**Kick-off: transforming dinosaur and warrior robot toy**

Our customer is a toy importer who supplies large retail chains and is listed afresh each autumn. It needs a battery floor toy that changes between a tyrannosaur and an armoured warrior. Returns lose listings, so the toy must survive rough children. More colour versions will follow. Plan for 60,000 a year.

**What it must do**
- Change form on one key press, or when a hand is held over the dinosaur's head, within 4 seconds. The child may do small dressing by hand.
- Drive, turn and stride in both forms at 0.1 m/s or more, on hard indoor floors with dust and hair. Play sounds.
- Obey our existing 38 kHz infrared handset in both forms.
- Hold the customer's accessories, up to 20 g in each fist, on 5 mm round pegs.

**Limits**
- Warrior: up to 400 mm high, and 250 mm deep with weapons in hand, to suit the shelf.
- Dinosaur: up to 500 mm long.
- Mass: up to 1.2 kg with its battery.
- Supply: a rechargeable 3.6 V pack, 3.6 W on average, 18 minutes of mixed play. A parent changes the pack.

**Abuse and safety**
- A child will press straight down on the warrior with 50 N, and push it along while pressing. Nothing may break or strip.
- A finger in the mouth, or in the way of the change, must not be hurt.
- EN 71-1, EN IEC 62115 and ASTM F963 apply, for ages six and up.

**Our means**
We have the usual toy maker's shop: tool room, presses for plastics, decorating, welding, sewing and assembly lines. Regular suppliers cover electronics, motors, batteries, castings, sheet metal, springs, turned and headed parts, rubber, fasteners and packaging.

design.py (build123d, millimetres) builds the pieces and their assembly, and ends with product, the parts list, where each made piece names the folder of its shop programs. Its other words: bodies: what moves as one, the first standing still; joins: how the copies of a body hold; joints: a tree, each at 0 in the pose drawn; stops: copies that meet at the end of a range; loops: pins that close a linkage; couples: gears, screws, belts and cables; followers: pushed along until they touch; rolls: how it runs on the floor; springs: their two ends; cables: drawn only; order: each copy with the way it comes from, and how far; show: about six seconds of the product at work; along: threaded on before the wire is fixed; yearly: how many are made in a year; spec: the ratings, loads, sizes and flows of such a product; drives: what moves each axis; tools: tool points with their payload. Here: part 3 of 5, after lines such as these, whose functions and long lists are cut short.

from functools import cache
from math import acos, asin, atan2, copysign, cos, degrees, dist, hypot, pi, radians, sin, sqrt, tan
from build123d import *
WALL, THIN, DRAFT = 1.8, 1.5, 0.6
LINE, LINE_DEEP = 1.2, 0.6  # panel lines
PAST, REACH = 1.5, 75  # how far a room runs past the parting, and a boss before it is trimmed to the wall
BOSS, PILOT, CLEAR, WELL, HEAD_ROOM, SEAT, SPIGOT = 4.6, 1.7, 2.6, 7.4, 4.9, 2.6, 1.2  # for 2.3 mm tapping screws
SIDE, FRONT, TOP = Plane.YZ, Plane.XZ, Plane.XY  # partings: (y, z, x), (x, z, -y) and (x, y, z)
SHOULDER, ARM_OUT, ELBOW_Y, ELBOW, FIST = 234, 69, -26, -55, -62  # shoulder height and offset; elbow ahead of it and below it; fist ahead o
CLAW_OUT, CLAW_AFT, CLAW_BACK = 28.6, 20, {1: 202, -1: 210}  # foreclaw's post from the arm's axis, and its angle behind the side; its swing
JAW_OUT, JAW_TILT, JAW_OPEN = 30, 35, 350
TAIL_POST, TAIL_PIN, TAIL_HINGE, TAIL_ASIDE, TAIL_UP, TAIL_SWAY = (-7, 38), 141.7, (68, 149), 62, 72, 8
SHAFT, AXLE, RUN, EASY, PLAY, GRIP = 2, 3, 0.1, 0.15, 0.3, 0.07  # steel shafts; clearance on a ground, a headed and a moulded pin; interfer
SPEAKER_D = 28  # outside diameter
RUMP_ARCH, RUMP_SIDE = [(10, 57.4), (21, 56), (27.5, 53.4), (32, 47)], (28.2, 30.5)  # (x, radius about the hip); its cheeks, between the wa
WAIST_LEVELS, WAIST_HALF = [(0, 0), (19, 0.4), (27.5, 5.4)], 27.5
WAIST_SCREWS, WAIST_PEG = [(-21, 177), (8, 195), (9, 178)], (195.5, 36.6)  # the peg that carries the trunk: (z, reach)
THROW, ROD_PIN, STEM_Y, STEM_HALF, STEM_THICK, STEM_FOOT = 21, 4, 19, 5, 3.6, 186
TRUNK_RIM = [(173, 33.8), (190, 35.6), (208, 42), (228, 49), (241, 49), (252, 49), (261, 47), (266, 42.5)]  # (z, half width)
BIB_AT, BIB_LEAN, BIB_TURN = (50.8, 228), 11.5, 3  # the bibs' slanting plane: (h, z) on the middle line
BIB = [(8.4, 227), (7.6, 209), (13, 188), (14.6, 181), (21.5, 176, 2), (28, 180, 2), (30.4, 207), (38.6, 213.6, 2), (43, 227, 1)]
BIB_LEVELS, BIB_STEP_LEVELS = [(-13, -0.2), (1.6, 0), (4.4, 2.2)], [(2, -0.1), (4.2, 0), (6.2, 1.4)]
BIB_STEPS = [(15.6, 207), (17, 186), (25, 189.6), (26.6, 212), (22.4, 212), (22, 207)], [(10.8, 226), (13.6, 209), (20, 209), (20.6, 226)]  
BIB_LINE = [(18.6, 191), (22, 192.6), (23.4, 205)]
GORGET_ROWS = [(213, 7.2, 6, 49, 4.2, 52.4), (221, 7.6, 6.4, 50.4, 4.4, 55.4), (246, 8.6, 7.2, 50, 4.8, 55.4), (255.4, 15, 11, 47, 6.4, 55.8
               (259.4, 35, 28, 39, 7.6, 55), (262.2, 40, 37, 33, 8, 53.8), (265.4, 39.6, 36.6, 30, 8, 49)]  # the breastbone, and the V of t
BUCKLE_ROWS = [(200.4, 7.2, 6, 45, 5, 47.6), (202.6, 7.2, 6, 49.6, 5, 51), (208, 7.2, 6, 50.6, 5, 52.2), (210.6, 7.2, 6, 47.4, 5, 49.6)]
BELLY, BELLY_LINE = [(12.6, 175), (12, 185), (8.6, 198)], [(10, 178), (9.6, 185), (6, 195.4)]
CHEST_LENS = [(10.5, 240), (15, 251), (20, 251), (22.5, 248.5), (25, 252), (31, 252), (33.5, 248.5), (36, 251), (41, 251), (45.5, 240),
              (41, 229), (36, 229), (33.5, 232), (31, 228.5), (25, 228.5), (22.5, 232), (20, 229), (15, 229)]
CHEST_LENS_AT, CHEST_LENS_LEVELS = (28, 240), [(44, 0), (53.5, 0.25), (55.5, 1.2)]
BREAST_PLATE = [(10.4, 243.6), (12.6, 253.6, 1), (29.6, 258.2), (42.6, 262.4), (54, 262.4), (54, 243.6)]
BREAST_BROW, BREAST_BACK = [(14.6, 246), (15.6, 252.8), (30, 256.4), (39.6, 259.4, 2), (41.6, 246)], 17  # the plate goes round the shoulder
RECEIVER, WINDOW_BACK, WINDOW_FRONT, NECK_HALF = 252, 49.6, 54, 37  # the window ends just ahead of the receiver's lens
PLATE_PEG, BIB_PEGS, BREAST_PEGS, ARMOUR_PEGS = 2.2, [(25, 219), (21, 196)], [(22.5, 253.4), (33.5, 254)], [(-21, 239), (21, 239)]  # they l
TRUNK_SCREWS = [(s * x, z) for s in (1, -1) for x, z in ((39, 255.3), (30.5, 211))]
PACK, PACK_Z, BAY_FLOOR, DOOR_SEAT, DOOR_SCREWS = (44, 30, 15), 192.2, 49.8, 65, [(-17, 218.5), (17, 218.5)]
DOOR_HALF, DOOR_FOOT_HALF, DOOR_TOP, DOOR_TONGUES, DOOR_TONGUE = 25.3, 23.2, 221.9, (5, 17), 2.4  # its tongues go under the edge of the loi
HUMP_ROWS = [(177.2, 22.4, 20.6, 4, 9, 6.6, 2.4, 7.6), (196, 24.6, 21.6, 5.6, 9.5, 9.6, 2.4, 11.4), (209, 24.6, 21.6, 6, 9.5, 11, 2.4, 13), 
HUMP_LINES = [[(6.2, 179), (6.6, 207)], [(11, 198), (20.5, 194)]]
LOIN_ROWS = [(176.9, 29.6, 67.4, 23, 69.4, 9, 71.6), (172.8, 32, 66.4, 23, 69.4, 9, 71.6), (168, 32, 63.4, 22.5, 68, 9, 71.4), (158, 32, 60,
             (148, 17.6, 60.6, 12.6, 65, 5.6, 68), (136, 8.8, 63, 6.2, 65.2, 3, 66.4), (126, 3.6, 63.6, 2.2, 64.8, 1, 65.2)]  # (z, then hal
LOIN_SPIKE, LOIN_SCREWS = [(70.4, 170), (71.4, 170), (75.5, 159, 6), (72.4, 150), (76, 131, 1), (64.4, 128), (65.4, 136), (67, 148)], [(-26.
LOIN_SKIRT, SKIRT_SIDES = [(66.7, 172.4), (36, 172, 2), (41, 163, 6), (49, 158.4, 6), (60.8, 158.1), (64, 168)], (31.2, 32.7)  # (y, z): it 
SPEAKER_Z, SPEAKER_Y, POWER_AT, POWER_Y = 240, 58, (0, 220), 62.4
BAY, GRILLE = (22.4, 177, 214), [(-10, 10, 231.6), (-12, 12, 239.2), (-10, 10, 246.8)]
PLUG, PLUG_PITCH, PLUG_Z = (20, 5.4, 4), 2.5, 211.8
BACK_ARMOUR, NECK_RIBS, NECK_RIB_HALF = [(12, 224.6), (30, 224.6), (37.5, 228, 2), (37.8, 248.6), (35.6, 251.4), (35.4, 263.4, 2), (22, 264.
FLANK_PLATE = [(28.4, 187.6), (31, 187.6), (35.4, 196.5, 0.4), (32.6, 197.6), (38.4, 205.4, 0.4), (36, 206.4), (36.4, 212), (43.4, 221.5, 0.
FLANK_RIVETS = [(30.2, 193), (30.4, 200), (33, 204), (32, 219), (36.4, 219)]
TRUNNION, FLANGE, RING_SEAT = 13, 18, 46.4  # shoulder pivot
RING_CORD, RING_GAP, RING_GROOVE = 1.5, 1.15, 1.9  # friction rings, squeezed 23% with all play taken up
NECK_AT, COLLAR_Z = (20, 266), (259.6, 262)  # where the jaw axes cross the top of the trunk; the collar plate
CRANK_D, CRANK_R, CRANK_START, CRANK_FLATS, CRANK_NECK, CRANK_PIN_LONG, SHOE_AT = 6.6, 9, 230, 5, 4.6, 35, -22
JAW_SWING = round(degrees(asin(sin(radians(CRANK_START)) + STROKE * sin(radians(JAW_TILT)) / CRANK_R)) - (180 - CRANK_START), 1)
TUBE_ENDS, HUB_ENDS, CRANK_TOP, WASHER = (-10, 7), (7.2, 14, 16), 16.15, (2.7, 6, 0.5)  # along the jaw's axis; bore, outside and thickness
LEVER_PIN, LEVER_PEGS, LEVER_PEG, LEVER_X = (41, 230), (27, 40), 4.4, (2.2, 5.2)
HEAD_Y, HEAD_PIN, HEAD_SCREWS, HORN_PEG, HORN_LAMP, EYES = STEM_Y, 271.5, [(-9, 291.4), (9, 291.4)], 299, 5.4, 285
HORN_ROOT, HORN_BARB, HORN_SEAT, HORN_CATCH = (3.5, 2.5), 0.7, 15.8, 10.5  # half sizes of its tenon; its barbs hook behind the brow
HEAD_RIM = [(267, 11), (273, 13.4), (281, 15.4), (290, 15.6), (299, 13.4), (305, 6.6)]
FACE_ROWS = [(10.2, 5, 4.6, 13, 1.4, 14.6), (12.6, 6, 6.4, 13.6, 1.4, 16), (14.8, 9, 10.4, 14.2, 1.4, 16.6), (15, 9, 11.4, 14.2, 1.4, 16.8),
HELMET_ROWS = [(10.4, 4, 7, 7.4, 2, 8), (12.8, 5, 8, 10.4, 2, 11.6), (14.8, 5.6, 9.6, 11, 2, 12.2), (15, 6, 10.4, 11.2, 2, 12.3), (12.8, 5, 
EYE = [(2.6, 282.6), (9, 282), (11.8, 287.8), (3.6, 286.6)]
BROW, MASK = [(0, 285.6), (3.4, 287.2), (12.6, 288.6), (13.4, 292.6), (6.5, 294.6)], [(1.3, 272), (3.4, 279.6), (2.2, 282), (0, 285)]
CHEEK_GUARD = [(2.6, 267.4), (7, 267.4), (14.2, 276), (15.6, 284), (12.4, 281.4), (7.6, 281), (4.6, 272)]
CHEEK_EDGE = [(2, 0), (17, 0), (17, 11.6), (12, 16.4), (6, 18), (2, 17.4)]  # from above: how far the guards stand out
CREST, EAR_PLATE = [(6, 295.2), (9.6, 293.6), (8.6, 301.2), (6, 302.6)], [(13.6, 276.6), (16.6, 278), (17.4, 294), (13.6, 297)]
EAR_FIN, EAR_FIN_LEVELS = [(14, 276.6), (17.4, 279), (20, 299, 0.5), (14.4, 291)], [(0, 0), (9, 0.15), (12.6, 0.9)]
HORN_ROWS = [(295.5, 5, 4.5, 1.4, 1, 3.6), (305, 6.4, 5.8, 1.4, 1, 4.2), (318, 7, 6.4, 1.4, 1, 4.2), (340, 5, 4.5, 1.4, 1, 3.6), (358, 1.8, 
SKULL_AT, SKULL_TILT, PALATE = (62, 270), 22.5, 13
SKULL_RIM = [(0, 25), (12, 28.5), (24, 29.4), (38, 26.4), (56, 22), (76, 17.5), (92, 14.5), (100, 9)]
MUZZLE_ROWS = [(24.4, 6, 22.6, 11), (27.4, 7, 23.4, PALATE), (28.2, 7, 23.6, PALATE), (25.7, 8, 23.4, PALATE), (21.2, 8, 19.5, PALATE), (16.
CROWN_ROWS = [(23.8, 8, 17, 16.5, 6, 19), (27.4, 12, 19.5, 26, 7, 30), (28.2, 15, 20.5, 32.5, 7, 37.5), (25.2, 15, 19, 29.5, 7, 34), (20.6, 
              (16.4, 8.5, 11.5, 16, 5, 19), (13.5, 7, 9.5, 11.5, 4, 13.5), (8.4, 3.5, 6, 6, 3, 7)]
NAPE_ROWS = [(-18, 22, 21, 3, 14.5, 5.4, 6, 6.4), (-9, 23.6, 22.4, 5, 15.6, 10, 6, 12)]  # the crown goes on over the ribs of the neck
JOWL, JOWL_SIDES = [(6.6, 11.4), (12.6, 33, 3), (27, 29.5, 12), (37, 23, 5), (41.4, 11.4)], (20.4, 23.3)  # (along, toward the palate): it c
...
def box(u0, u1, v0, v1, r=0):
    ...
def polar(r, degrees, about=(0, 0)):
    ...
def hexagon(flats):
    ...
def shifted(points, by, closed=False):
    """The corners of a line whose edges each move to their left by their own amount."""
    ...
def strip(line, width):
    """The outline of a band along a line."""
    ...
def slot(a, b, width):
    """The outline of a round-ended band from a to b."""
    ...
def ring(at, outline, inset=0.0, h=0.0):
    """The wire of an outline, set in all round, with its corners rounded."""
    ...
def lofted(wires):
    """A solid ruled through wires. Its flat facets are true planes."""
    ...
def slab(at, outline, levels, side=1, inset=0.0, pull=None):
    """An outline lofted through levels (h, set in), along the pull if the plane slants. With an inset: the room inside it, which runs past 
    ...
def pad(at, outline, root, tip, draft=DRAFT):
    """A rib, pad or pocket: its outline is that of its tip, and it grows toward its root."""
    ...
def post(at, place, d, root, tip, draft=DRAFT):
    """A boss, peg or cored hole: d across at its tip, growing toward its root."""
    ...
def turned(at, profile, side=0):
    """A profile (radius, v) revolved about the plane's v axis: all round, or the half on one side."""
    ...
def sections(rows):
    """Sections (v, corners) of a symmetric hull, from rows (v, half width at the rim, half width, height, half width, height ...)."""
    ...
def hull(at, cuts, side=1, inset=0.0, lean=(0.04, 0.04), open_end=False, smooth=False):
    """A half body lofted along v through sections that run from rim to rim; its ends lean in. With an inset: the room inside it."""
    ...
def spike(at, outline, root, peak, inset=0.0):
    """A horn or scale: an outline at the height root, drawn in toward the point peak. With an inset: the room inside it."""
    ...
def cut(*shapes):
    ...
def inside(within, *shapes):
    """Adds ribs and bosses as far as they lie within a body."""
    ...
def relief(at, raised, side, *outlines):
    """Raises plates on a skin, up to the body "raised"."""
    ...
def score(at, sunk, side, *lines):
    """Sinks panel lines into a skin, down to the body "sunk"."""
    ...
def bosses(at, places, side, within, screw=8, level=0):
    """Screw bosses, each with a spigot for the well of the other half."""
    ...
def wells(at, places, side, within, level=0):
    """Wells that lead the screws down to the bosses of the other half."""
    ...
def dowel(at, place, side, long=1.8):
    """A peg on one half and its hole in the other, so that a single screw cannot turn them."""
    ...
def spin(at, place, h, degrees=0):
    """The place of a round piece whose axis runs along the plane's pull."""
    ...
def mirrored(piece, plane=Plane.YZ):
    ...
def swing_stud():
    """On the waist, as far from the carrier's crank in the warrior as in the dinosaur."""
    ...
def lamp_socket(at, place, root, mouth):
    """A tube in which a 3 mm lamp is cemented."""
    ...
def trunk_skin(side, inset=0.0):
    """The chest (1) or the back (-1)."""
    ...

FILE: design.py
def trunk_openings(side):
    """Notches in the rim for the waist and the rump, the waist's pegs, the neck and the collar's tabs."""
    cheek = RUMP_SIDE[1] + 0.5
    cut(pad(TOP, both([(cheek + 0.5, 2), (cheek - 0.1, -30), (WAIST_HALF - 1, -33.6)] if side > 0 else [(cheek + 0.5, -2), (cheek, 42), (25, 47.4)]), 165, 177, 0))
    cut(pad(FRONT, box(-NECK_HALF, NECK_HALF, 263.2, 270), -side * 2, side * 5) if side > 0 else pad(TOP, both([(NECK_HALF + 0.6, -2), (NECK_HALF - 1, 20), (31, 36), (10, 44), (9.6, 52)]), 263.2, 270, 0))
    cut(pad(FRONT, box(-50, 50, COLLAR_Z[0] - 0.1, COLLAR_Z[1] + 0.1), -side * 2, side * 5), post(SIDE, (0, WAIST_PEG[0]), 6.3, -40, 40, 0))


def shoulder_stops(side, within, low, high, tip):
    """Seats for the friction rings, and ribs that the tabs on the trunnions meet."""
    inside(within, *(pad(FRONT, box(s * RING_SEAT, s * 50, SHOULDER - 8.6, SHOULDER + 10.6), side * 50, 0) for s in (1, -1)))
    inside(within, *(pad(FRONT, box(s * 42.2, s * 50, low, high), side * 50, side * tip) for s in (1, -1)))
    cut(post(SIDE, (0, SHOULDER), TRUNNION + 0.2, -60, 60, 0))


def chest_lens_skin(inset=0.0):
    (h, _), *_ = CHEST_LENS_LEVELS
    return slab(FRONT.offset(h), [(u - CHEST_LENS_AT[0], v) for u, v in CHEST_LENS], [(level - h, edge) for level, edge in CHEST_LENS_LEVELS], inset=inset)


def chest_windows(play):
    return [pad(FRONT, shifted(outline, [play] * len(outline), True), 60, CHEST_LENS_LEVELS[0][0]) for outline in (CHEST_LENS, flipped(CHEST_LENS))]


def gorget_skin(inset=0.0):
    return hull(FRONT, sections(GORGET_ROWS), inset=inset, lean=(0.02, 0.015))


def make_chest():
    with BuildPart() as chest:
        add([trunk_skin(1), gorget_skin(), hull(FRONT, sections(BUCKLE_ROWS), lean=(0.015, 0.015))])
        relief(FRONT, trunk_skin(1, -2.2), 1, both(BELLY))
        score(FRONT, trunk_skin(1, -1.4), 1, both(BELLY_LINE))
        score(FRONT, gorget_skin(LINE_DEEP), 1, [(-2.6, 224), (-2.6, 244)], [(2.6, 224), (2.6, 244)], [(-5.6, 261.6), (-2.6, 257.8), (2.6, 257.8), (5.6, 261.6)])
        cut(trunk_skin(1, WALL), gorget_skin(WALL).translate((0, 0, 0.4)))
        inside(gorget_skin(WALL / 2), pad(FRONT, box(-9, 9, RECEIVER - 3.9, RECEIVER + 3.9), 58, WINDOW_BACK))
        cut(receiver_window(0.06, 58))
        trunk_openings(1)
        within = trunk_skin(1, WALL / 2)
        bosses(FRONT, TRUNK_SCREWS, 1, within)
        shoulder_stops(1, within, SHOULDER + 9.5, SHOULDER + SHOULDER_TAB, SHOULDER_TAB_WIDE + 0.1)
        inside(within, *(pad(FRONT, box(s * 35, s * 48, 227.6, 254), 50, 42.4) for s in (1, -1)))  # seats for the lenses
        cut(*chest_windows(0.08))
        cut(*(hole for places in (BIB_PEGS, BREAST_PEGS) for hole in peg_holes(1, both(places))))
        inside(within, *(pad(FRONT, box(x, x + 1.2, 181, 203), 55, 31.2) for x in (-15, 13.8)))  # bear on the waist
    return chest.part


def receiver_window(play=0.0, front=WINDOW_FRONT):
    return pad(FRONT, box(-3 - play, 3 + play, RECEIVER - 2.6 - play, RECEIVER + 2.6 + play, 0.6), front, WINDOW_BACK - 60 * play)


def make_receiver_window():
    with BuildPart() as window:  # dark, but clear to infrared
        add(receiver_window())
    return window.part


@cache
def make_left_bib():
    """A hollow, stepped plate that stands on its rim and two pegs."""
    h, z = BIB_AT
    at = Plane(Pos(0, -h, z) * Rot(BIB_LEAN, 0, BIB_TURN) * Rot(90, 0, 0) * Pos(0, -z))
    body, room, within = (slab(at, BIB, BIB_LEVELS, 1, inset, FRONT.z_dir) for inset in (0, THIN, THIN / 2))
    with BuildPart() as bib:
        add([body, *(slab(at, step, BIB_STEP_LEVELS, pull=FRONT.z_dir) for step in BIB_STEPS)])
        cut(slab(at, strip(BIB_LINE, LINE), [(BIB_STEP_LEVELS[-1][0] - LINE_DEEP, 0), (8, -0.1)], pull=FRONT.z_dir), room, trunk_skin(1, -0.12))
        add([(post(FRONT, place, PLATE_PEG, 20, REACH, 0) & within) - trunk_skin(1, WALL) for place in BIB_PEGS])
    return bib.part


def make_right_bib():
    return mirrored(make_left_bib())


def overlay(side, outline, thick, root=20):
    """A plate that lies on the chest or the back."""
    return (pad(FRONT, outline, side * root, side * (56 if side > 0 else 68)) & trunk_skin(side, -thick)) - trunk_skin(side, -0.12)


def pegs(side, places):
    """Under such a plate, as long as the wall is thick."""
    return [(post(FRONT, place, PLATE_PEG, side * 20, side * REACH, 0) & trunk_skin(side, -0.6)) - trunk_skin(side, WALL) for place in places]


def peg_holes(side, places):
    return [post(FRONT, place, PLATE_PEG + 0.1, side * 36, side * REACH, 0) for place in places]


@cache
def make_left_breast_plate():
    with BuildPart() as plate:
        add([overlay(1, BREAST_PLATE, 2, BREAST_BACK), overlay(1, BREAST_BROW, 3.6), *pegs(1, BREAST_PEGS)])
        cut(chest_windows(0.2)[0])
    return plate.part


def make_right_breast_plate():
    return mirrored(make_left_breast_plate())


def make_chest_lens():
    with BuildPart() as lens:
        add(chest_lens_skin())
        cut(chest_lens_skin(1.3))
    return lens.part


def grille():
    return [pad(FRONT, slot((a, z), (b, z), 2.2), -70, -55) for a, b, z in GRILLE]

def make_back():
    half, low, high = BAY
    rim = DOOR_HALF + 1.6
    with BuildPart() as back:
        add([trunk_skin(-1), pad(FRONT, both([(29.6, 174.2, 1), (29.6, 184, 1), (rim, 187), (rim, DOOR_TOP + 0.4, 1)]), -55, -DOOR_SEAT)])
        relief(FRONT, trunk_skin(-1, -2), -1, FLANK_PLATE, flipped(FLANK_PLATE))
        sunk = trunk_skin(-1, -1)
        cut(*(solid for place in both(FLANK_RIVETS) for solid in (post(FRONT, place, 1.4, -REACH, -1) - sunk).solids()))
        cut(trunk_skin(-1, WALL), *peg_holes(-1, ARMOUR_PEGS))
        trunk_openings(-1)
        within = trunk_skin(-1, WALL / 2)
        inside(within, pad(FRONT, box(-half - THIN, half + THIN, low - 2.6, high + THIN, 1), -66, THIN - BAY_FLOOR), post(FRONT, (0, SPEAKER_Z), SPEAKER_D + 2.6, -66, 1.4 - SPEAKER_Y))
        inside(within, *(post(FRONT, place, BOSS, -66, -56.8) for place in DOOR_SCREWS), *(pad(FRONT, box(x, x + 1.2, 188, 203), -49, -28.2) for x in (-15, 13.8)))
        inside(within, pad(FRONT, box(-8, 8, high, POWER_AT[1] + 5.4), -66, 3 - POWER_Y), *(pad(FRONT, slot((x, z), (copysign(half + 2.5, x), z), BOSS), -66, -58) for x, z in LOIN_SCREWS))
        shoulder = PACK_Z + PACK[1] / 2 + 0.3  # keeps the pack down, under the room for its plug
        cut(pad(FRONT, both([(half, low), (half, shoulder), (half - 2.4, shoulder), (half - 2.4, high)]), -70, -BAY_FLOOR))
        cut(pad(FRONT, box(14.6, 17.8, PLUG_Z - 1, PLUG_Z + 1), -52, -46, 0), *(post(FRONT, place, PILOT, -66, -58.2) for place in DOOR_SCREWS), *(post(FRONT, place, PILOT, -66, -57) for place in LOIN_SCREWS))
        cut(post(FRONT, (0, SPEAKER_Z), SPEAKER_D + 0.1, -50, -SPEAKER_Y), post(FRONT, (0, SPEAKER_Z), SPEAKER_D - 4, -50, -60.3), *grille())
        cut(pad(FRONT, box(-6.45, 6.45, POWER_AT[1] - 3.55, POWER_AT[1] + 3.55), -50, -POWER_Y, 0), pad(FRONT, box(-4.5, 4.5, POWER_AT[1] - 2, POWER_AT[1] + 2), -70, -60, 0))
        cut(*(post(FRONT, place, 4.4, -70, 1.1 - DOOR_SEAT) for place in DOOR_SCREWS))  # for the screws' rings
        inside(within, *(pad(FRONT, box(s * 12, s * 20, z, z + high), -62, -46) for s in (1, -1) for z, high in ((COLLAR_Z[0] - 1.4, 1.2), (COLLAR_Z[1] + 0.2, 2))))  # hold the collar
        wells(FRONT, TRUNK_SCREWS, -1, within)
        shoulder_stops(-1, within, SHOULDER - 3, SHOULDER - 0.15, 9.6)
    return back.part


def make_back_armour():
    """The ribs of the dinosaur's neck. The speaker sounds between them."""
    with BuildPart() as armour:
        add([overlay(-1, both(BACK_ARMOUR), 1.5), *pegs(-1, ARMOUR_PEGS)])
        add([overlay(-1, box(-35.6, 35.6, z - NECK_RIB_HALF, z + NECK_RIB_HALF, 1.6), 4.2) for z in NECK_RIBS])
        add([overlay(-1, box(s * 26, s * 34.6, z - NECK_RIB_HALF, z + NECK_RIB_HALF, 1.6), 4.2) for s in (1, -1) for z in (250.6, 258.2)])  # their middles lie under the nape
        cut(*grille())
    return armour.part


def hump_skin(inset=0.0):
    return hull(FRONT.offset(-DOOR_SEAT), sections(HUMP_ROWS), -1, inset, lean=(0.03, 0.1))


def make_battery_door():
    """The great plate of the dinosaur's back."""
    half, low, high = BAY
    at = FRONT.offset(-DOOR_SEAT)
    with BuildPart() as door:
        add([pad(at, both([(DOOR_FOOT_HALF, low + 0.1, 1), (DOOR_FOOT_HALF, 185), (DOOR_HALF, 188), (DOOR_HALF, DOOR_TOP, 2), (9, DOOR_TOP, 1), (8, 215.4, 1)]), 0, -1.8), hump_skin()])
        add([pad(at, box(s * DOOR_TONGUES[0], s * DOOR_TONGUES[1], low - DOOR_TONGUE, low + 1, 1), 0, -1.65, 8) for s in (1, -1)])
        score(at, hump_skin(LINE_DEEP), -1, *HUMP_LINES, *map(flipped, HUMP_LINES))
        cut(hump_skin(WALL))
        inside(hump_skin(WALL / 2), *(pad(at, box(x - 0.6, x + 0.6, low, high), -14, 0) for x in (-13, 13)))  # bear on the pack
        cut(*(post(at, place, CLEAR, 1, -3, 0) for place in DOOR_SCREWS))
    return door.part


def loin_wall():
    wires = []
    for z, edge, y, *rest in LOIN_ROWS:
        face = list(zip(rest[::2], rest[1::2]))
        outer, inner = both([(edge + 0.05, y - 1.4), (edge, y), *face]), both([(edge - 1, y - 1.4), *((x * 0.95, depth - 2) for x, depth in face)])
        lean = 0.03 * ((z == LOIN_ROWS[-1][0]) - (z == LOIN_ROWS[0][0]))
        wires.append(Wire.make_polygon([(x, depth, z + lean * (depth - DOOR_SEAT)) for x, depth in outer + inner[::-1]]))
    return lofted(wires)


def make_loin_plate():
    """The pointed plate over the dinosaur's hips; the warrior wears it as a coat tail."""
    at, (inner, outer) = FRONT.offset(-DOOR_SEAT), SKIRT_SIDES
    with BuildPart() as plate:
        add([loin_wall(), pad(SIDE, LOIN_SPIKE, -4, 4, 0) & pad(TOP, both([(2.3, 62), (2.2, 69), (0.6, 77)]), 120, 180, 0)])
        add([pad(at, box(s * (DOOR_FOOT_HALF + 0.4), s * 29.8, 174.4, 184, 1.6), 0, -SEAT) for s in (1, -1)])
        add([pad(SIDE, LOIN_SKIRT, s * 30, s * 35, 0) & pad(TOP, [(s * inner, 68), (s * outer, 68), (s * (outer + 0.45), 35), (s * (inner + 0.45), 35)], 150, 180, 0) for s in (1, -1)])
        add(pad(at, box(-17, 17, 174.8, 176.5), -4.9, -1.8))  # keeps the door's tongues down
        cut(*(post(at, place, CLEAR, 1, -4, 0) for place in LOIN_SCREWS))
    return plate.part


# ---------------------------------------------------------------- the warrior's head

def head_skin(side, inset=0.0):
    rows = [(*rim, *row) for rim, row in zip(HEAD_RIM, FACE_ROWS if side > 0 else HELMET_ROWS)]
    return hull(HEAD, sections(rows), side, inset, lean=(0.02, 0.1))


def neck_seat(side):
    """The floor's notch and the saddles that hold the top of the slider."""
    inside(head_skin(side, THIN / 2), *(pad(HEAD, box(s * 2.1, s * 3.5, 267, HEAD_PIN + 4), side * 18, 0) for s in (1, -1)))
    cut(pad(HEAD, box(-1.85, 1.85, 260, 270), -side, side * (STEM_HALF + 0.05)), post(SIDE, (HEAD_Y, HEAD_PIN), 3.95, -6, 6, 0))


def horn_root(more=0.0):
    wide, high = (size + more for size in HORN_ROOT)
    return box(-wide, wide, HORN_PEG - high, HORN_PEG + high, 0.6 + more)


def make_face_shell():
    with BuildPart() as face:
        add([head_skin(1), pad(HEAD, horn_root(1.3), 9, HORN_SEAT)])
        for s, guard, fin in ((1, CHEEK_GUARD, EAR_FIN), (-1, flipped(CHEEK_GUARD), flipped(EAR_FIN))):
            add([slab(HEAD, guard, [(0, -0.3), (19, 0.1)]) & pad(TOP, [(s * x, HEAD_Y - h) for x, h in CHEEK_EDGE], 260, 290, 0), slab(HEAD, fin, EAR_FIN_LEVELS)])
        relief(HEAD, head_skin(1, -2.2), 1, both(BROW), both(MASK))
        relief(HEAD, head_skin(1, -1.2), 1, CREST, flipped(CREST))
        score(HEAD, head_skin(1, LINE_DEEP), 1, [(-2.4, 270.5), (2.4, 270.5)])
        cut(head_skin(1, THIN), *(slab(HEAD.offset(8), eye, [(0, -0.15), (12, -0.02)]) for eye in (EYE, flipped(EYE))))
        neck_seat(1)
        inside(head_skin(1, THIN / 2), pad(HEAD, box(-2.7, 2.7, HORN_PEG - 3.6, HORN_PEG + 10, 0.4), 16, HORN_LAMP + 1))  # holds the lamp that shines into the horn's root
        inside(head_skin(1, THIN / 2), pad(HEAD, horn_root(1.3), 16, HORN_CATCH))
        cut(*(pad(HEAD, box(s * 2.9, s * 4.6, HORN_PEG - 2.7, HORN_PEG + 2.7), 5, HORN_CATCH) for s in (1, -1)))
        cut(pad(HEAD, horn_root(0.02), 18, HORN_CATCH - 2.3), post(HEAD, (0, HORN_PEG), 3 + RUN / 2, HORN_LAMP, 11, 0), pad(HEAD, box(-9, -5.5, 260, 270), -1, 3))
        bosses(HEAD, HEAD_SCREWS, 1, head_skin(1, THIN / 2))
    return face.part


def make_helmet():
    with BuildPart() as helmet:
        add([head_skin(-1), *(slab(HEAD, plate, [(0, 0), (4.4, 0.1), (6, 0.9)], -1) for plate in (EAR_PLATE, flipped(EAR_PLATE)))])
        score(HEAD, head_skin(-1, 0.5), -1, [(-11, 281), (11, 281)], [(-10, 277), (10, 277)])
        cut(head_skin(-1, THIN))
        neck_seat(-1)
        wells(HEAD, HEAD_SCREWS, -1, head_skin(-1, THIN / 2))
    return helmet.part


def make_eye_lens():
    with BuildPart() as lens:
        add([pad(HEAD, box(-11.6, 11.6, EYES - 3.4, EYES + 3.4, 1), 8.6, 10), *(slab(HEAD.offset(9.5), eye, [(0, 0), (5, 0.06), (5.8, 0.7)]) for eye in (EYE, flipped(EYE)))])
        lamp_socket(HEAD, (0, EYES), 9, 4.2)
    return lens.part


def make_horn():
    """Soft, so that it folds over in a fall or a child's fist."""
    at, (wide, high), catch = HEAD.offset(HORN_SEAT), HORN_ROOT, HORN_CATCH - HORN_SEAT - 0.05
    barbs = both([(wide + HORN_BARB, catch), (wide - 0.4, catch - 2.1)])
    with BuildPart() as horn:
        add([hull(at, sections(HORN_ROWS), lean=(0.2, 0.5), smooth=True), pad(at, horn_root(), 1, catch - 0.5)])
        add(pad(Plane(at.origin, x_dir=(1, 0, 0), z_dir=(0, 0, -1)), barbs, -HORN_PEG - high + 0.6, -HORN_PEG + high - 0.6, 0))
        cut(post(at, (0, HORN_PEG), 3.1, catch - 3, catch + 0.4))  # for the lamp
    return horn.part


# ---------------------------------------------------------------- the dinosaur's skull and jaws, each on its own parting

def skull_skin(side, inset=0.0):
    """The muzzle (1) or the crown (-1)."""
    rows = [(*rim, *row) for rim, row in zip(SKULL_RIM, MUZZLE_ROWS if side > 0 else CROWN_ROWS)]
    return hull(TOP, sections(rows if side > 0 else NAPE_ROWS + rows), side, inset, lean=(0.3, 0.2) if side > 0 else (0.2, 0.4))


def cheeks(side, raised, outline):
    """A plate on each flank of the skull, from the parting up."""
    inside(skull_skin(side, -raised), *(pad(SIDE, [(v, side * h, *r) for v, h, *r in outline], s * 9, s * 34, 0) for s in (1, -1)))


def lever_seat(side):
    inside(skull_skin(side, WALL / 2), *(pad(TOP, box(s * (LEVER_X[1] + 0.15), s * (LEVER_X[1] + 1.9), LEVER_PEGS[0] - 4, LEVER_PEGS[1] + 4), side * 40, 0) for s in (1, -1)))
    cut(*(post(SIDE, (v, 0), LEVER_PEG + 0.15, -9, 9, 0) for v in LEVER_PEGS))


def make_muzzle():
    inner, outer = JOWL_SIDES
    with BuildPart() as muzzle:
        add(skull_skin(1))
        cheeks(1, 1.2, MUZZLE_CHEEK)
        inside(skull_skin(1, -0.9), *(pad(SIDE, [(v - 1.6, 0), (v - 1, 7), (v + 1, 7), (v + 1.6, 0)], s * 9, s * 30, 0) for s in (1, -1) for v in SNOUT_VENTS))
        add([pad(SIDE, JOWL, s * 19, s * 25, 0) & pad(FRONT, [(s * inner, 11), (s * outer, 11), (s * (outer - 0.7), 34), (s * (inner + 0.3), 34)], 5, -50, 0) for s in (1, -1)])
        add([pad(TOP, box(-w, w, v, v + 6.2), PALATE - 0.5, PALATE + 1.2, 25) for v, w in ((37, 14.6), (45.5, 13), (54, 11.6), (62.5, 9.8), (71, 8), (79.5, 5.6))])  # ridges of the palate
        cut(skull_skin(1, WALL), pad(TOP, box(-9.4, 9.4, -5, 18.6), -1, 20))
        lever_seat(1)
        wells(TOP, SKULL_SCREWS, 1, skull_skin(1, WALL / 2))
        cut(*(post(TOP, (s * GUM[1][0], GUM[1][1]), 2.6, 15, 10, 0) for s in (1, -1)))
    return muzzle.part


def foil_frame():
    """On the underside of the crown, over the snout."""
    return Pos(0, 69.6, -18.3) * Rot(14, 0, 0)


def horns(inset=0.0):
    return [spike(TOP, outline if s > 0 else flipped(outline), inset - root, (s * x, y, -h), inset) for outline, root, (x, y, h) in HORNS for s in (1, -1)]


def make_crown():
    eyes = [(s * DINOSAUR_EYE[0], DINOSAUR_EYE[1]) for s in (1, -1)]
    with BuildPart() as crown:
        add([skull_skin(-1), *horns()])
        add([spike(TOP, both([(half, start), (half * 0.7, end)]), -root, (0, start + 3, -peak)) for start, end, half, root, peak in SNOUT_SCALES])
        relief(TOP, skull_skin(-1, -1.5), -1, both([(5, 30), (5.6, 42), (3, 52)]), *(both([(3, v), (7, v + 2), (7, v + 7.4)]) for v in (-15, -5.6, 3.8)))
        cheeks(-1, 1.8, SKULL_CHEEK)
        cheeks(-1, 1.2, LIP)
        cut(*(solid for pit in (NOSTRIL, flipped(NOSTRIL)) for solid in (pad(TOP, pit, -20, -2) - skull_skin(-1, 0.5)).solids()))
        cut(skull_skin(-1, WALL), *horns(1.6))
        inside(skull_skin(-1, 0.1), *(post(TOP, eye, 8, -32, 1.5 - EYE_FLOOR) for eye in eyes))
        inside(skull_skin(-1, WALL / 2), foil_frame() * pad(TOP, box(-4, 4, -8.4, 8.4), -2, 0, 20))
        cut(*(post(TOP, eye, 5.3, -36, -EYE_FLOOR) for eye in eyes))
        cut(*(post(TOP, eye, 3, -20, 0.4 - EYE_FLOOR) for eye in eyes))  # for the cement and the stub of the eye's gate
        inside(skull_skin(-1, WALL / 2), pad(TOP, box(-3.4, 3.4, CROWN_SENSOR - 4.4, CROWN_SENSOR + 3.6, 1), -40, -SENSOR_SEAT))
        cut(post(TOP, (0, CROWN_SENSOR), 4.1, -30, -40, 0), post(TOP, (0, CROWN_SENSOR), 5.3, -42, -SENSOR_SEAT - DOME_UP))  # for the receiver's lens and its dome
        lever_seat(-1)
        bosses(TOP, SKULL_SCREWS, -1, skull_skin(-1, WALL / 2))
    return crown.part


def make_dinosaur_eye():
    with BuildPart() as eye:
        add(turned(FRONT, [(0, 0), (2.6, 0), (2.55, 4.2, 2.3), (0, 4.2)]))
    return eye.part


def make_upper_teeth():
    gum, at = both(GUM), TOP.offset(PALATE)
    with BuildPart() as teeth:
        add(pad(at, strip(gum, 4.4), 0, 1.6))
        for (a, b), count in zip(zip(GUM, GUM[1:]), (2, 3, 2, 1)):
            for k in range(count):
                u, v = (p + (q - p) * (k + 0.5) / count for p, q in zip(a, b))
                add([slab(at, box(s * u - 1.9, s * u + 1.9, v - 2.8, v + 2.8, 1.6), [(1, 0), (6.6 + k % 2, 1.3)]) for s in (1, -1)])
        add([post(at, (s * GUM[1][0], GUM[1][1]), 2.5, 0.5, -2.6, 0) for s in (1, -1)])
    return teeth.part


def jaw_socket():
    """The hexagon for the crank. It is split, and the halves are cemented only beyond their pegs, so a jaw that is forced springs its halves apart and clicks over at about 0.05 N m."""
    low, top, seat = HUB_ENDS
    cut(pad(FRONT, hexagon(CRANK_FLATS + 0.15), -low + 2, -top - 0.1, 0), post(FRONT, (0, 0), CRANK_NECK + 0.25, -top, -seat - 1, 0), post(FRONT, (0, 0), WASHER[1] + 0.4, -30, -seat, 0))


def jaw_outline(*set_in, inset=0.0):
    return [(*p, corner[2]) for p, corner in zip(shifted(JAW, [set_in[kind] + inset for kind in JAW_EDGES], True), JAW)]


def jaw_skin(inset=0.0):
    """The whole cup, before it is trimmed at the lip and the middle. With an inset: the room inside it."""
    shares = [(1, 0), (0.6, 0.85)] + [(0, 1)] * (len(JAW_LEVELS) - 2)  # of the inset: inward, and from the edge
    return lofted([ring(TOP, jaw_outline(*rest, inset=inset * edge), 0, w + inset * deep) for (w, *rest), (deep, edge) in zip(JAW_LEVELS, shares)])


def jaw_middle(along):
    """How far inward the shut jaw meets the other."""
    toe_in = radians(270 - JAW_OPEN + JAW_SWING)
    return (JAW_OUT - JAW_SEAM - along * sin(toe_in)) / cos(toe_in)


@cache
def make_left_jaw():
    """Half of the cupped lower jaw, with its half of the floor and the throat."""
    (start, full), face = JAW_THROAT, JAW_LEVELS[0][0]
    with BuildPart() as jaw:
        add([jaw_skin(), pad(TOP, JAW_CHEEK, face + 2, face - 1, 15)])
        cut(jaw_skin(THIN), *(post(TOP, dot, 1.4, face - 1, face + 0.5, 10) for dot in JAW_DOTS))
        cut(pad(FRONT, [(-20, 0), (start, 0), (full, jaw_middle(full)), (84, jaw_middle(84)), (84, 30), (-20, 30)], 30, -60, 0), pad(TOP, JAW_FLOOR, 30, 0))
        inside(jaw_skin(THIN / 2), *(pad(TOP, box(-8, 4.4, *span), -11, -0.05) for span in ((6, 10), (13.4, HUB_ENDS[2]))), *(post(TOP, peg, 4.6, -11, 0) for peg in JAW_PEGS))
        add(pad(TOP, box(-4, 4, HUB_ENDS[0] + 0.1, 9.4), 0, -4.6))
        cut(*(post(TOP, peg, PLATE_PEG + 0.1, 1, -6) for peg in JAW_PEGS))
        jaw_socket()
    return jaw.part


@cache
def make_left_jaw_panel():
    """The inside of the jaw, with its teeth."""
    top, clear = PANEL_LEVELS[-1][0], THIN + 0.15
    with BuildPart() as panel:
        add([slab(TOP, jaw_outline(0, clear, clear), PANEL_LEVELS), pad(TOP, JAW_INLAY, 1, top + 0.9, 20)])
        for u, v, long in JAW_TEETH:
            tooth = [(u - 3.4, v - 3), (u + 3.2, v - 1.4), (u + 2, v + 2), (u - 1, v + long + 3), (u - 2, v + long + 3), (u - 3.4, v + 1)]
            add([pad(TOP, tooth, 0, 1.1, 0), spike(TOP, tooth, 1.1, (u - 0.6, v + 0.6, 4))])
        add([turned(TOP, [(0, HUB_ENDS[0]), (2, HUB_ENDS[0]), (5, HUB_ENDS[0] + 0.1), (5, 19), (2, 19.1), (0, 19.1)], 1), *(post(TOP, peg, PLATE_PEG, 1, -2.6, 0) for peg in JAW_PEGS)])
        jaw_socket()
    return panel.part


def make_right_jaw():
    return mirrored(make_left_jaw(), Plane.XY)


def make_right_jaw_panel():
    return mirrored(make_left_jaw_panel(), Plane.XY)


# ---------------------------------------------------------------- arms, about the shoulder's centre

def dome_skin(inset=0.0, side=0):
    return turned(FRONT, [(0, -30 - inset), (DOME - inset, -30 - inset), (DOME - inset, DOME - inset, DOME - inset), (0, DOME - inset)], side)


@cache
def shoulder_half(side):
    """The front (1) or back (-1) of the left shoulder: trunnion inward, the foreclaw's post outward, and a floor for the arm's swivel."""
    inward = Plane((0, 0, 0), x_dir=(0, 0, 1), z_dir=(0, -1, 0))
    wall = ARM_OUT - TRUNK_RIM[3][1]
    flange = ARM_OUT - RING_SEAT + RING_GAP
    with BuildPart() as shoulder:
        add(dome_skin(side=side))
        score(FRONT, dome_skin(0.7), side, *DOME_LINES)
        add(turned(inward, [(0, 15), (FLANGE / 2, 15), (FLANGE / 2, wall - 0.1), (TRUNNION / 2, wall), (TRUNNION / 2, flange), (FLANGE / 2, flange + 0.1), (FLANGE / 2, flange + 1.7), (0, flange + 1.9)], side))
        if side < 0:
            aft = Rot(0, 0, CLAW_AFT)
            neck = aft * pad(TOP, box(DOME - 3, CLAW_OUT, -CLAW_POST / 2, CLAW_POST / 2), -5, 5, 0) + pad(TOP, box(DOME - 1.4, DOME + 0.1, 0, 6), -5, 5, 0)
            add([neck & pad(FRONT, box(10, 35, 0.15 - CLAW_NECK, CLAW_NECK - 0.15), 0, -13), aft * Pos(CLAW_OUT, 0, 0) * turned(FRONT, [(0, -7.55), (CLAW_POST / 2, -7.35), (CLAW_POST / 2, 7.35), (0, 7.55)])])
        cut(dome_skin(WALL), post(SIDE, (0, 0), TRUNNION - 4, -30, -10, 0))
        inside(dome_skin(WALL / 2), pad(FRONT, box(-DOME, DOME, DOME_FLOOR, DOME_FLOOR + 1.6), side * DOME, 0))
        if side > 0:  # stops of the swivel, and the tab that stops the shoulder
            stop = SWIVEL_TAB * sin(radians(SWIVEL_RANGE)) + SWIVEL_TAB_HALF * cos(radians(SWIVEL_RANGE)) + 0.15
            inside(dome_skin(WALL / 2), *(pad(FRONT, box(s * stop, s * (stop + 2.6), DOME_FLOOR + 1, DOME_FLOOR + 5.8), DOME, 5) for s in (1, -1)))
            add(pad(FRONT, box(-flange - 3, -flange - 0.25, 4.8, SHOULDER_TAB), 0, SHOULDER_TAB_WIDE))
        cut(pad(FRONT, DOME_HEM, -side, side * 22), post(TOP, (0, 0), SWIVEL_D + 0.2, -12, -5, 0))
        (bosses if side > 0 else wells)(FRONT, [DOME_SCREW], side, dome_skin(WALL / 2))
        inside(dome_skin(WALL / 2), post(FRONT, DOME_DOWEL, 4.4, side * DOME, 0))
        dowel(FRONT, DOME_DOWEL, side)
    return shoulder.part


def make_left_shoulder_front():
    return shoulder_half(1)


def make_left_shoulder_back():
    return shoulder_half(-1)


def make_right_shoulder_front():
    return mirrored(shoulder_half(1))


def make_right_shoulder_back():
    return mirrored(shoulder_half(-1))


def arm_half(side):
    """Half of an upper arm: a drum, and under it the block that reaches forward to the elbow."""
    flange = DOME_FLOOR + 1.6 + RING_GAP
    swivel = [(0, -12), (8, -12), (8, DOME_FLOOR - 0.17), (SWIVEL_D / 2, DOME_FLOOR - 0.07), (SWIVEL_D / 2, flange), (8, flange + 0.1), (8, flange + 1.6), (0, flange + 1.8)]
    room = [(0, -37.8), (14.6, -34.6), (15, -13.6), (3.7, -13), (3.7, 0), (0, 0)]
    lug = [(ELBOW_Y - ELBOW_EYE, ELBOW - ELBOW_EYE, ELBOW_EYE), (-12.4, ELBOW - ELBOW_EYE), (-12.4, ELBOW + ELBOW_EYE), (ELBOW_Y - ELBOW_EYE, ELBOW + ELBOW_EYE, ELBOW_EYE)]
    block, block_room, within = (slab(SIDE, ELBOW_BLOCK, ELBOW_BLOCK_LEVELS, side, inset) for inset in (0, THIN, THIN / 2))
    y, z = BARREL
    round_end = box(y - BARREL_D / 2, y + BARREL_D / 2, z - BARREL_D / 2, z + BARREL_D / 2, BARREL_D / 2)
    with BuildPart() as arm:
        add([turned(SIDE, ARM_PROFILE, side), turned(SIDE, swivel, side), block, pad(SIDE, lug, 0, side * LUG_HALF), slab(SIDE, round_end, [(0, 0), (4.4, 0.05), (4.5, 0.5), (BARREL_HALF - 1, 0.6), (BARREL_HALF, 1.4)], side)])
        add([pad(SIDE, box(-17.4, -15.5, -32, -25), 0, side * 4.4), pad(SIDE, box(-SWIVEL_TAB, -4.4, flange + 0.25, flange + 3), 0, side * SWIVEL_TAB_HALF)])  # the tab stops the swivel
        cut(turned(SIDE, room), block_room, post(SIDE, BARREL, BARREL_D - 4.6, -side, side * 10), post(SIDE, ELBOW_AT, WELL + 0.25, -side, side * 5))
        (bosses if side > 0 else wells)(SIDE, ARM_SCREWS[:1], side, turned(SIDE, box(0, 15.8, -33, -15)))
        (bosses if side > 0 else wells)(SIDE, ARM_SCREWS[1:], side, within)
    return arm.part


def make_arm_left_half():
    return arm_half(1)


def make_arm_right_half():
    return arm_half(-1)


def grip_frame():
    """The top of the hole in the fist that takes a weapon."""
    return Pos(0, FIST, ELBOW + FIST_HALF) * Rot(-SWORD_RAKE, 0, 0)


def ring_groove(peg, z):
    """The groove of a ring that grips a peg along z."""
    r, half = peg / 2 + RING_GAP, RING_GROOVE / 2
    return turned(FRONT, [(0, z - half - 0.05), (r, z - half), (r, z + half), (0, z + half + 0.05)])


def elbow_slot():
    """The room for the upper arm's lug, from drooping to folded. Its ends are the stops."""
    eye = ELBOW_EYE + 0.1
    corner = polar(eye * sqrt(2), 225 - DROOP, ELBOW_AT)
    return [(*corner, eye), polar(24, -DROOP, corner), polar(34, 45 - DROOP, corner), polar(24, FOLD, corner)]


@cache
def forearm_half(side):
    """The outer (1) or inner (-1) half of the left forearm, with its fist."""
    within, places = slab(SIDE, FOREARM, FOREARM_LEVELS, side, WALL / 2), [ELBOW_AT, WRIST_SCREW]
    cover = [(y, ELBOW + z, r) for y, z, r in (HAND_BACK if side > 0 else THUMB)]
    with BuildPart() as arm:
        add([slab(SIDE, FOREARM, FOREARM_LEVELS, side), slab(SIDE, HAND, FIST_LEVELS, side)])
        add([slab(SIDE, box(knuckle, -56.6, ELBOW + z - FINGER / 2, ELBOW + z + FINGER / 2, 2.4), FINGER_LEVELS, side) for z, knuckle in FINGERS])
        add(slab(SIDE, cover, [(8.4, 0), (12, 0.2), (13.4, 1.4)], side))
        cut(slab(SIDE, FOREARM, FOREARM_LEVELS, side, WALL), slab(SIDE, HAND, FIST_LEVELS, side, 1.1), pad(SIDE, elbow_slot(), -side, side * (LUG_HALF + 0.3)))
        inside(slab(SIDE, HAND, FIST_LEVELS, side, 0.5), pad(SIDE, box(FIST_FRONT, -50, ELBOW - 0.7, ELBOW + 0.7), side * 12, 0),
               pad(SIDE, box(FIST - 5.4, FIST + 4.8, ELBOW + 6.4, ELBOW + FIST_HALF), side * 12, 0))
        inside(within, post(SIDE, ELBOW_AT, 11.4, side * 13, side * (LUG_HALF + RING_GAP * (side < 0))))
        cut(grip_frame() * post(TOP, (0, 0), WEAPON_PEG + 0.2, -30, 3, 0), grip_frame() * ring_groove(WEAPON_PEG, GRIP_RING))
        if side > 0:
            inside(within, post(SIDE, ELBOW_AT, WELL, 13, 0))
        (bosses if side > 0 else wells)(SIDE, places, side, within)
        if side > 0:
            cut(post(SIDE, ELBOW_AT, GUARD_PEG + 0.1, 13, 7.6))
    return arm.part


def make_left_forearm_outer():
    return forearm_half(1)


def make_left_forearm_inner():
    return forearm_half(-1)


def make_right_forearm_outer():
    return mirrored(forearm_half(1))


def make_right_forearm_inner():
    return mirrored(forearm_half(-1))


def make_arm_guard():
    with BuildPart() as disc:
        add(turned(FRONT, [(0, 0.8), (GUARD_PEG / 2 - 1.3, 0.8), (GUARD_PEG / 2 - 1.25, -2.8), (GUARD_PEG / 2, -2.8), (GUARD_PEG / 2, 0), (GUARD_D / 2, 0), (GUARD_D / 2 - 0.3, 1.2), (5, 2.8, 12), (0, 2.9)]))
    return disc.part

def claw_parting(place):
    """How far the left foreclaw's parting lies toward +x at a place (y, z)."""
    beyond = (Vector(*place) - Vector(*CLAW_STATIONS[CLAW_KINK][0])).dot(Vector(*polar(1, CLAW_RISE)))
    return -max(beyond, 0) * tan(radians(CLAW_TURN_IN))


def limb(stations, side, inset=0.0, splay=None):
    """A chamfered bar through stations, on one side of the claw's parting; a finger splays away from it. With an inset: the room inside it."""
    wires, last = [], len(stations) - 1
    edges = [shifted([station[k] for station in stations], [way * inset] * last) for k, way in ((0, -1), (1, 1))]
    for k, (a, b, (*_, half)) in enumerate(zip(*edges, stations)):
        a, b, half, out = Vector(*a), Vector(*b), half - inset, 0.2 + splay * k * k if splay else 0
        way, wide = (b - a).normalized(), (b - a).length
        onward, chamfer = Vector(-way.Y, way.X) * ((k == 0) - (k == last)), min(0.24 * wide, 0.55 * half)
        rim = [(-0.06 * (inset > 0), -3 * (inset > 0)), (0.03 * half, 0.5 * half), (chamfer, half)]
        places = [(a + way * u + onward * (inset + 0.05 * h), h) for u, h in rim + [(wide - u, h) for u, h in reversed(rim)]]
        wires.append(Wire.make_polygon([(claw_parting((p.X, p.Y)) * bool(splay or k > CLAW_KINK) + side * (h + out), p.X, p.Y) for p, h in places]))
    return lofted(wires)


@cache
def claw_half(side):
    """Half of the left foreclaw with one finger, about its post, pointing to -y. Folded back, side 1 is the inner one."""
    within = limb(CLAW_STATIONS, side, 0.6)
    slot_end = (CLAW_POST / 2 + 0.1 + 6.4 * sin(radians(CLAW_PAST))) / cos(radians(CLAW_PAST))  # the post's neck meets it at both ends of the swing
    with BuildPart() as claw:
        add([limb(CLAW_STATIONS, side), limb(CLAW_FINGER, side, splay=CLAW_SPLAY)])
        cut(limb(CLAW_STATIONS[:-2], side, 1.4) - pad(SIDE, box(-slot_end - 1.3, 10, -14, 14), side * 8, -side * 4))
        cut(pad(SIDE, box(-slot_end, 10, -CLAW_NECK - 0.2, CLAW_NECK + 0.2), -side, side * 7.5), post(TOP, (0, 0), CLAW_POST + 0.2, -7.7, 7.7, 0), ring_groove(CLAW_POST, CLAW_RING))
        for place in CLAW_SCREWS:
            (bosses if side > 0 else wells)(SIDE, [place], side, within, *[6] * (side > 0), level=claw_parting(place))
    return claw.part


def make_left_claw_inner():
    return claw_half(1)


def make_left_claw_outer():
    return claw_half(-1)


def make_right_claw_inner():
    return mirrored(claw_half(1))


def make_right_claw_outer():
    return mirrored(claw_half(-1))


def make_sword():
    """About the top of the fist. It is of PP, so that it bends in a fall."""
    with BuildPart() as sword:
        for s in (1, -1):
            add([slab(FRONT, both(BLADE), [(0, 0), (0.5, 0.03), (1.7, 3.2)], s), slab(FRONT, both(HILT), [(0, 0), (1.4, 0.05), (2.2, 1)], s)])
            cut(pad(FRONT, both([(3, 3.5, 2), (5.5, 8, 2), (5, 18, 3)]), s * 3, s * 1.1, 10), pad(FRONT, box(-1.6, 1.6, 22, 90, 1), s * 3, s * 1, 10))
        add(turned(FRONT, [(0, -GRIP_LONG), (WEAPON_PEG / 2, -GRIP_LONG, 1), (WEAPON_PEG / 2, 1), (0, 1)]))
    return sword.part


def make_shield():
    """The rimmed plate, about its centre; its back lies on z = 0."""
    inner = SHIELD_R - SHIELD_RIM
    with BuildPart() as shield:
        add(turned(FRONT, [(0, 0), (SHIELD_R, 0), (SHIELD_R - 0.1, 1.4), (inner + 2.5, 4.2), (inner + 0.1, 4.2), (inner, 2), (0, 2)]))
        cut(*(pad(TOP, both(notch), 6, -1) for notch in SHIELD_NOTCHES))
        add(slab(TOP, both(SHIELD_CREST), [(0, 0), (2.6, 0.1), (4.2, 1.6)]))
        cut(*(pad(TOP, strip([polar(r, a) for r in (inner + 1, SHIELD_R + 1)], LINE), 6, 0, 0) - turned(FRONT, [(0, -1), (SHIELD_R + 2, -1), (SHIELD_R + 2, 0), (inner, 4.4), (0, 4.4)])
              for side in (0, 180) for a in range(side - 36, side + 37, 18)))
        add(pad(TOP, box(-2.6, 2.6, -SHIELD_UP - 0.3, 4.6 - SHIELD_UP), 1, -SHIELD_OFF - WEAPON_PEG / 2 - 0.3))
        cut(pad(TOP, box(-3.9, 3.9, -SHIELD_UP - 15.4, -SHIELD_UP - 0.32), 3, -SHIELD_OFF))  # frees the grip in the mould
        add(Pos(0, -SHIELD_UP, -SHIELD_OFF) * turned(TOP, [(0, -14), (WEAPON_PEG / 2, -14, 1), (WEAPON_PEG / 2, 1), (0, 1)]))
    return shield.part


def make_shield_face():
    inner = SHIELD_R - SHIELD_RIM - 0.15
    with BuildPart() as face:
        add(turned(FRONT, [(0, 2), (inner, 2), (inner - 0.1, 3.4), (26, 4.8), (25.4, 4), (18, 4.8), (12, 4.8), (11, 5.8), (3.8, 6.2), (3.4, 5), (0, 5)]))
        cut(pad(TOP, both([(7.8, 18.7), (11.5, 20), (20, 28), (20, 40)]), 8, 1))
        add([slab(TOP.offset(2), both(SHIELD_TAIL), [(0, 0), (1.2, 0.05), (2.2, 1.4)]), pad(TOP, box(-2, 2, -76, -13, 1), 3, 5.8, 10)])
        add([pad(TOP, strip([polar(15.4, a + k * 14) for k in range(-2, 3)], 3.2), 4, 6, 10) for a in (90, 18, 162)])
        add([pad(TOP, strip([polar(r, a) for r in (22, 31.5)], 2), 3, 5.3, 10) for a in (0, 180, 40, 140, -42, 222)])
    return face.part


# ---------------------------------------------------------------- tail

def tail_at(along):
    """Belly, back and half width anywhere along the tail."""
    a, b = next(((a, b) for a, b in zip(TAIL_ROWS, TAIL_ROWS[1:]) if along <= b[0]), TAIL_ROWS[-2:])
    return [p + (q - p) * (along - a[0]) / (b[0] - a[0]) for p, q in zip(a[1:], b[1:])]


def tail_skin(first, last, side, inset=0.0):
    cuts, tip = [], last == len(TAIL_ROWS) - 1
    for k in range(first, last + 1):
        along = TAIL_ROWS[k][0] + TAIL_GAP / 2 * ((k == first) - (k == last))
        belly, back, half = tail_at(along)
        deep = back - belly
        cuts.append((along, [(-z, h) for z, h in ((belly, 0), (belly + 0.3, 0.36 * half), (belly + 0.26 * deep, 0.9 * half), (belly + 0.62 * deep, half), (back - 0.3, 0.64 * half), (back, 0))]))
    return hull(LENGTHWISE, cuts, side, inset, lean=(0.13, 0.3 if tip else 0.015), open_end=not tip)


def tail_pivot(k):
    return TAIL_ROWS[k][0] - TAIL_PEG_IN - TAIL_GAP / 2


def tail_screw(k):
    along = (TAIL_ROWS[k][0] + tail_pivot(k + 1)) / 2 - 1
    return along, sum(tail_at(along)[:2]) / 2


def tail_ring_height(k):
    return tail_at(tail_pivot(k))[1] - TAIL_RING_DOWN


def tail_socket(k, side):
    """In the end of the section before row k: holes for its pegs, and the seat of the ring that grips the upper one."""
    y, z = tail_pivot(k), tail_ring_height(k)
    r, half = TAIL_PEG / 2 + 0.8 * TAIL_CORD, 0.7 * TAIL_CORD
    inside(tail_skin(k - 1, k, side, TAIL_WALL / 2), pad(SIDE, box(y - 3.8, y + TAIL_PEG_IN - 0.5, z + TAIL_RING_DOWN - TAIL_SEAT, z + 4), side * 20, 0))
    cut(post(TOP, (0, y), TAIL_PEG + 0.25, 95, z + TAIL_RING_DOWN + 2, 0), Pos(0, y, 0) * turned(FRONT, [(0, z - half - 0.05), (r, z - half), (r, z + half), (0, z + half + 0.05)]))


def tail_tongue(k, side):
    """Its pegs swing in the section before row k."""
    start, pivot, clear = TAIL_ROWS[k][0], tail_pivot(k), TAIL_WALL * 1.15 + 0.4
    under = tail_at(pivot)[1] - TAIL_SEAT - 0.5
    tongue = [(y, tail_at(y)[0] + clear) for y in (pivot - 3, start + 2)] + [(start + 2, under), (pivot - 3, under)]
    add([pad(SIDE, tongue, 0, side * 2, 0), Pos(0, pivot, 0) * turned(SIDE, box(0, TAIL_PEG / 2, tail_at(pivot)[0] + 0.3, tail_at(pivot)[1] - 0.2), side)])
    dowel(SIDE, (pivot, (tail_at(pivot)[0] + under) / 2), side)


def lift_stud():
    return polar(LIFT_ARM, -90 - TAIL_UP / 2, TAIL_HINGE)


def tail_butt_half(side):
    """The first section, which leans on the pelvis."""
    with BuildPart() as butt:
        add(tail_skin(0, 1, side))
        score(SIDE, tail_skin(0, 1, side, 0.5), side, [(24, 131), (25, 140)], [(18, 116.4), (18, 118)])
        cut(tail_skin(0, 1, side, TAIL_WALL))
        tail_socket(1, side)
        (bosses if side > 0 else wells)(SIDE, [tail_screw(0)], side, tail_skin(0, 1, side, TAIL_WALL / 2), *[6] * (side > 0))
    return butt.part


def tail_root_half(side):
    """The second section, with an ear for the carrier. The lift link works on the boss of a screw inside it."""
    (y, z), fork, within = TAIL_HINGE, CARRIER_EYE[0] + 0.15, tail_skin(1, 2, side, TAIL_WALL / 2)
    with BuildPart() as root:
        add([tail_skin(1, 2, side), pad(SIDE, [(y - 7.6, z - 5.2), (y + 4.2, z - 5.6), (y + 6.2, z - 1), (y + 6.2, z + 6.2, 6.2), (y - 6.2, z + 6.2, 6.2)], side * fork, side * (CARRIER_HALF - 0.8))])
        cut(pad(SIDE, box(y - 12, y + 5, z - 9, z), -side, side * fork))
        if side > 0:
            cut(pad(SIDE, box(TAIL_ROWS[1][0] + 3, y - 8, z - 8, z), -1, LIFT_X + LIFT_HALF + 3))  # for the lift link
        tail_tongue(1, side)
        cut(tail_skin(1, 2, side, TAIL_WALL))
        tail_socket(2, side)
        if side > 0:
            add(post(SIDE, TAIL_HINGE, WELL, 6, 0))
            inside(within, post(SIDE, lift_stud(), 6.4, 20, LIFT_X + LIFT_HALF + 0.5))
            add(post(SIDE, lift_stud(), LINK_STUD, 5, -SPIGOT))
            cut(post(SIDE, lift_stud(), PILOT, -2, 6.2))
            bosses(SIDE, [TAIL_HINGE], side, pad(SIDE, box(y - 7, y + 7, z - 7, z + 7), -2, 7, 0))
        else:
            inside(within, pad(SIDE, slot(lift_stud(), (lift_stud()[0], z), 4.4), -20, -4))
            wells(SIDE, [lift_stud()], side, within)
            wells(SIDE, [TAIL_HINGE], side, pad(SIDE, box(y - 7, y + 7, z - 7, z + 7), 2, -7, 0))
    return root.part


def tail_half(k, side):
    """Half of the section that begins at row k."""
    start, end, last = TAIL_ROWS[k][0], TAIL_ROWS[k + 1][0], k == len(TAIL_ROWS) - 2
    rise = RIDGE * (1 - (k - 2) * 0.13)
    ridge = [(y, tail_at(y)[1] + up, r) for y, up, r in ((start + 2, -1, 0), (start + 2.4, rise, 1.5), (end - 9, rise - 0.8, 1.5), (end - 8.4, -1, 0))]
    levels = [(0, 0), (tail_at(end - 8)[2] * 0.3, 0.15), (tail_at(end - 8)[2] * 0.3 + 1.4, 1.2)]
    with BuildPart() as section:
        add([tail_skin(k, k + 1, side), slab(SIDE, ridge, levels, side)])
        tail_tongue(k, side)
        cut(tail_skin(k, k + 1, side, TAIL_WALL))
        if not last:
            cut(slab(SIDE, [(y, z - 3 * (r == 0), r) for y, z, r in ridge], levels, side, 1.3))
            tail_socket(k + 1, side)
        (bosses if side > 0 else wells)(SIDE, [tail_screw(k)], side, tail_skin(k, k + 1, side, TAIL_WALL / 2), *[6] * (side > 0))
    return section.part


def make_tail_butt_left():
    return tail_butt_half(1)


def make_tail_butt_right():
    return tail_butt_half(-1)


def make_tail_root_left():
    return tail_root_half(1)


def make_tail_root_right():
    return tail_root_half(-1)


def make_tail_a_left():
    return tail_half(2, 1)


def make_tail_a_right():
    return tail_half(2, -1)


def make_tail_b_left():
    return tail_half(3, 1)


def make_tail_b_right():
    return tail_half(3, -1)


def make_tail_c_left():
    return tail_half(4, 1)


def make_tail_c_right():
    return tail_half(4, -1)


def make_tail_d_left():
    return tail_half(5, 1)


def make_tail_d_right():
    return tail_half(5, -1)


def make_tail_tip_left():
    return tail_half(6, 1)


def make_tail_tip_right():
    return tail_half(6, -1)


def crank_end():
    return polar(SWING_CRANK, SWING_ANGLE, (TAIL_POST[0], 0))


def make_tail_carrier():
    """The ridge of the tail's first two sections, and the cover of the lift link. The waist swings it by its crank, and the tail tips up at its far end."""
    (y, level), (half, radius), pivot, end = TAIL_HINGE, CARRIER_EYE, (TAIL_POST[0], 0), CARRIER[-1][1]
    root, tip = (wide / 2 for wide in SWING_CRANK_WIDE)
    crank, along = [(-root, -root, root), (SWING_CRANK + tip, -tip, tip), (SWING_CRANK + tip, tip, tip), (-root, root, root)], Plane(spin(TOP, pivot, 0, SWING_ANGLE))
    with BuildPart() as carrier:
        add([slab(TOP.offset(level), CARRIER, [(0, 0), (4.2, 0.3), (CARRIER_TOP - level, 1.7)]), slab(TOP.offset(level), CARRIER, [(0, 0), (level - CARRIER_FOOT, 0.05)], -1)])
        add(pad(SIDE, [(end - 3, level), (y - radius, level), (y - radius, level - radius, radius), (y + radius, level - radius, radius), (y + radius, level + radius, radius), (end - 3, CARRIER_TOP - 0.2)], -6, 6, 0)
            & pad(FRONT, both([(half - 0.1, 140), (half, level), (half - 0.1, 158)]), 1, -80, 0))
        add([post(TOP, pivot, 7.6, level, z) for z in (CARRIER_FOOT, CARRIER_TOP)])
        add([*(pad(along, crank, level, z) for z in (CARRIER_FOOT, SWING_CRANK_TOP)), post(TOP, crank_end(), LINK_STUD, level, SWING_EYE + SWING_HALF + PLAY)])
        cut(pad(TOP, [(-7, 4.4), (-2, 4.4), (3, -4), (13, -4), (13, 22), (8.7, 22), (8.2, 28), (8.2, end - 1.6), (-8.2, end - 1.6), (-8.2, 28), (-7, 20)], 142, CARRIER_TOP - 2.3) - pad(TOP, CARRIER_RIB, CARRIER_TOP, 141))
        cut(pad(TOP, box(-1.4, 6, end - 3, end + 4), 142, CARRIER_TOP - 3.6), post(TOP, crank_end(), PILOT - 0.1, CARRIER_TOP, CARRIER_FOOT - 1))
        cut(*(pad(TOP, box(-11, 11, joint - 1.5, joint + 1.5), 157, CARRIER_TOP - 1, 20) for joint in CARRIER_JOINTS))
        cut(post(TOP, pivot, AXLE + EASY, 160, 140, 0), carrier_eye())
    return carrier.part


def carrier_eye(reach=6):
    return post(SIDE, TAIL_HINGE, WELL + 0.25, reach, -CARRIER_EYE[0] - 0.5, 0)


def eye_bore(at, d, half):
    """Flared at both ends, so that a link's eye rocks on its stud like a ball."""
    return turned(at, [(0, -half - 0.1), (d / 2 + 0.45, -half - 0.1), (d / 2, -0.4), (d / 2, 0.4), (d / 2 + 0.45, half + 0.1), (0, half + 0.1)])


def swing_link_ends():
    x, y = polar(SWING_CRANK, SWING_ANGLE - TAIL_ASIDE, TAIL_POST)
    return (SWING_X, *swing_stud()), (x, y, SWING_EYE)


def swing_link_bore(reach=2):
    return post(SIDE, swing_stud(), LINK_STUD + PLAY, SWING_X - reach, SWING_X + 1.6, 0)
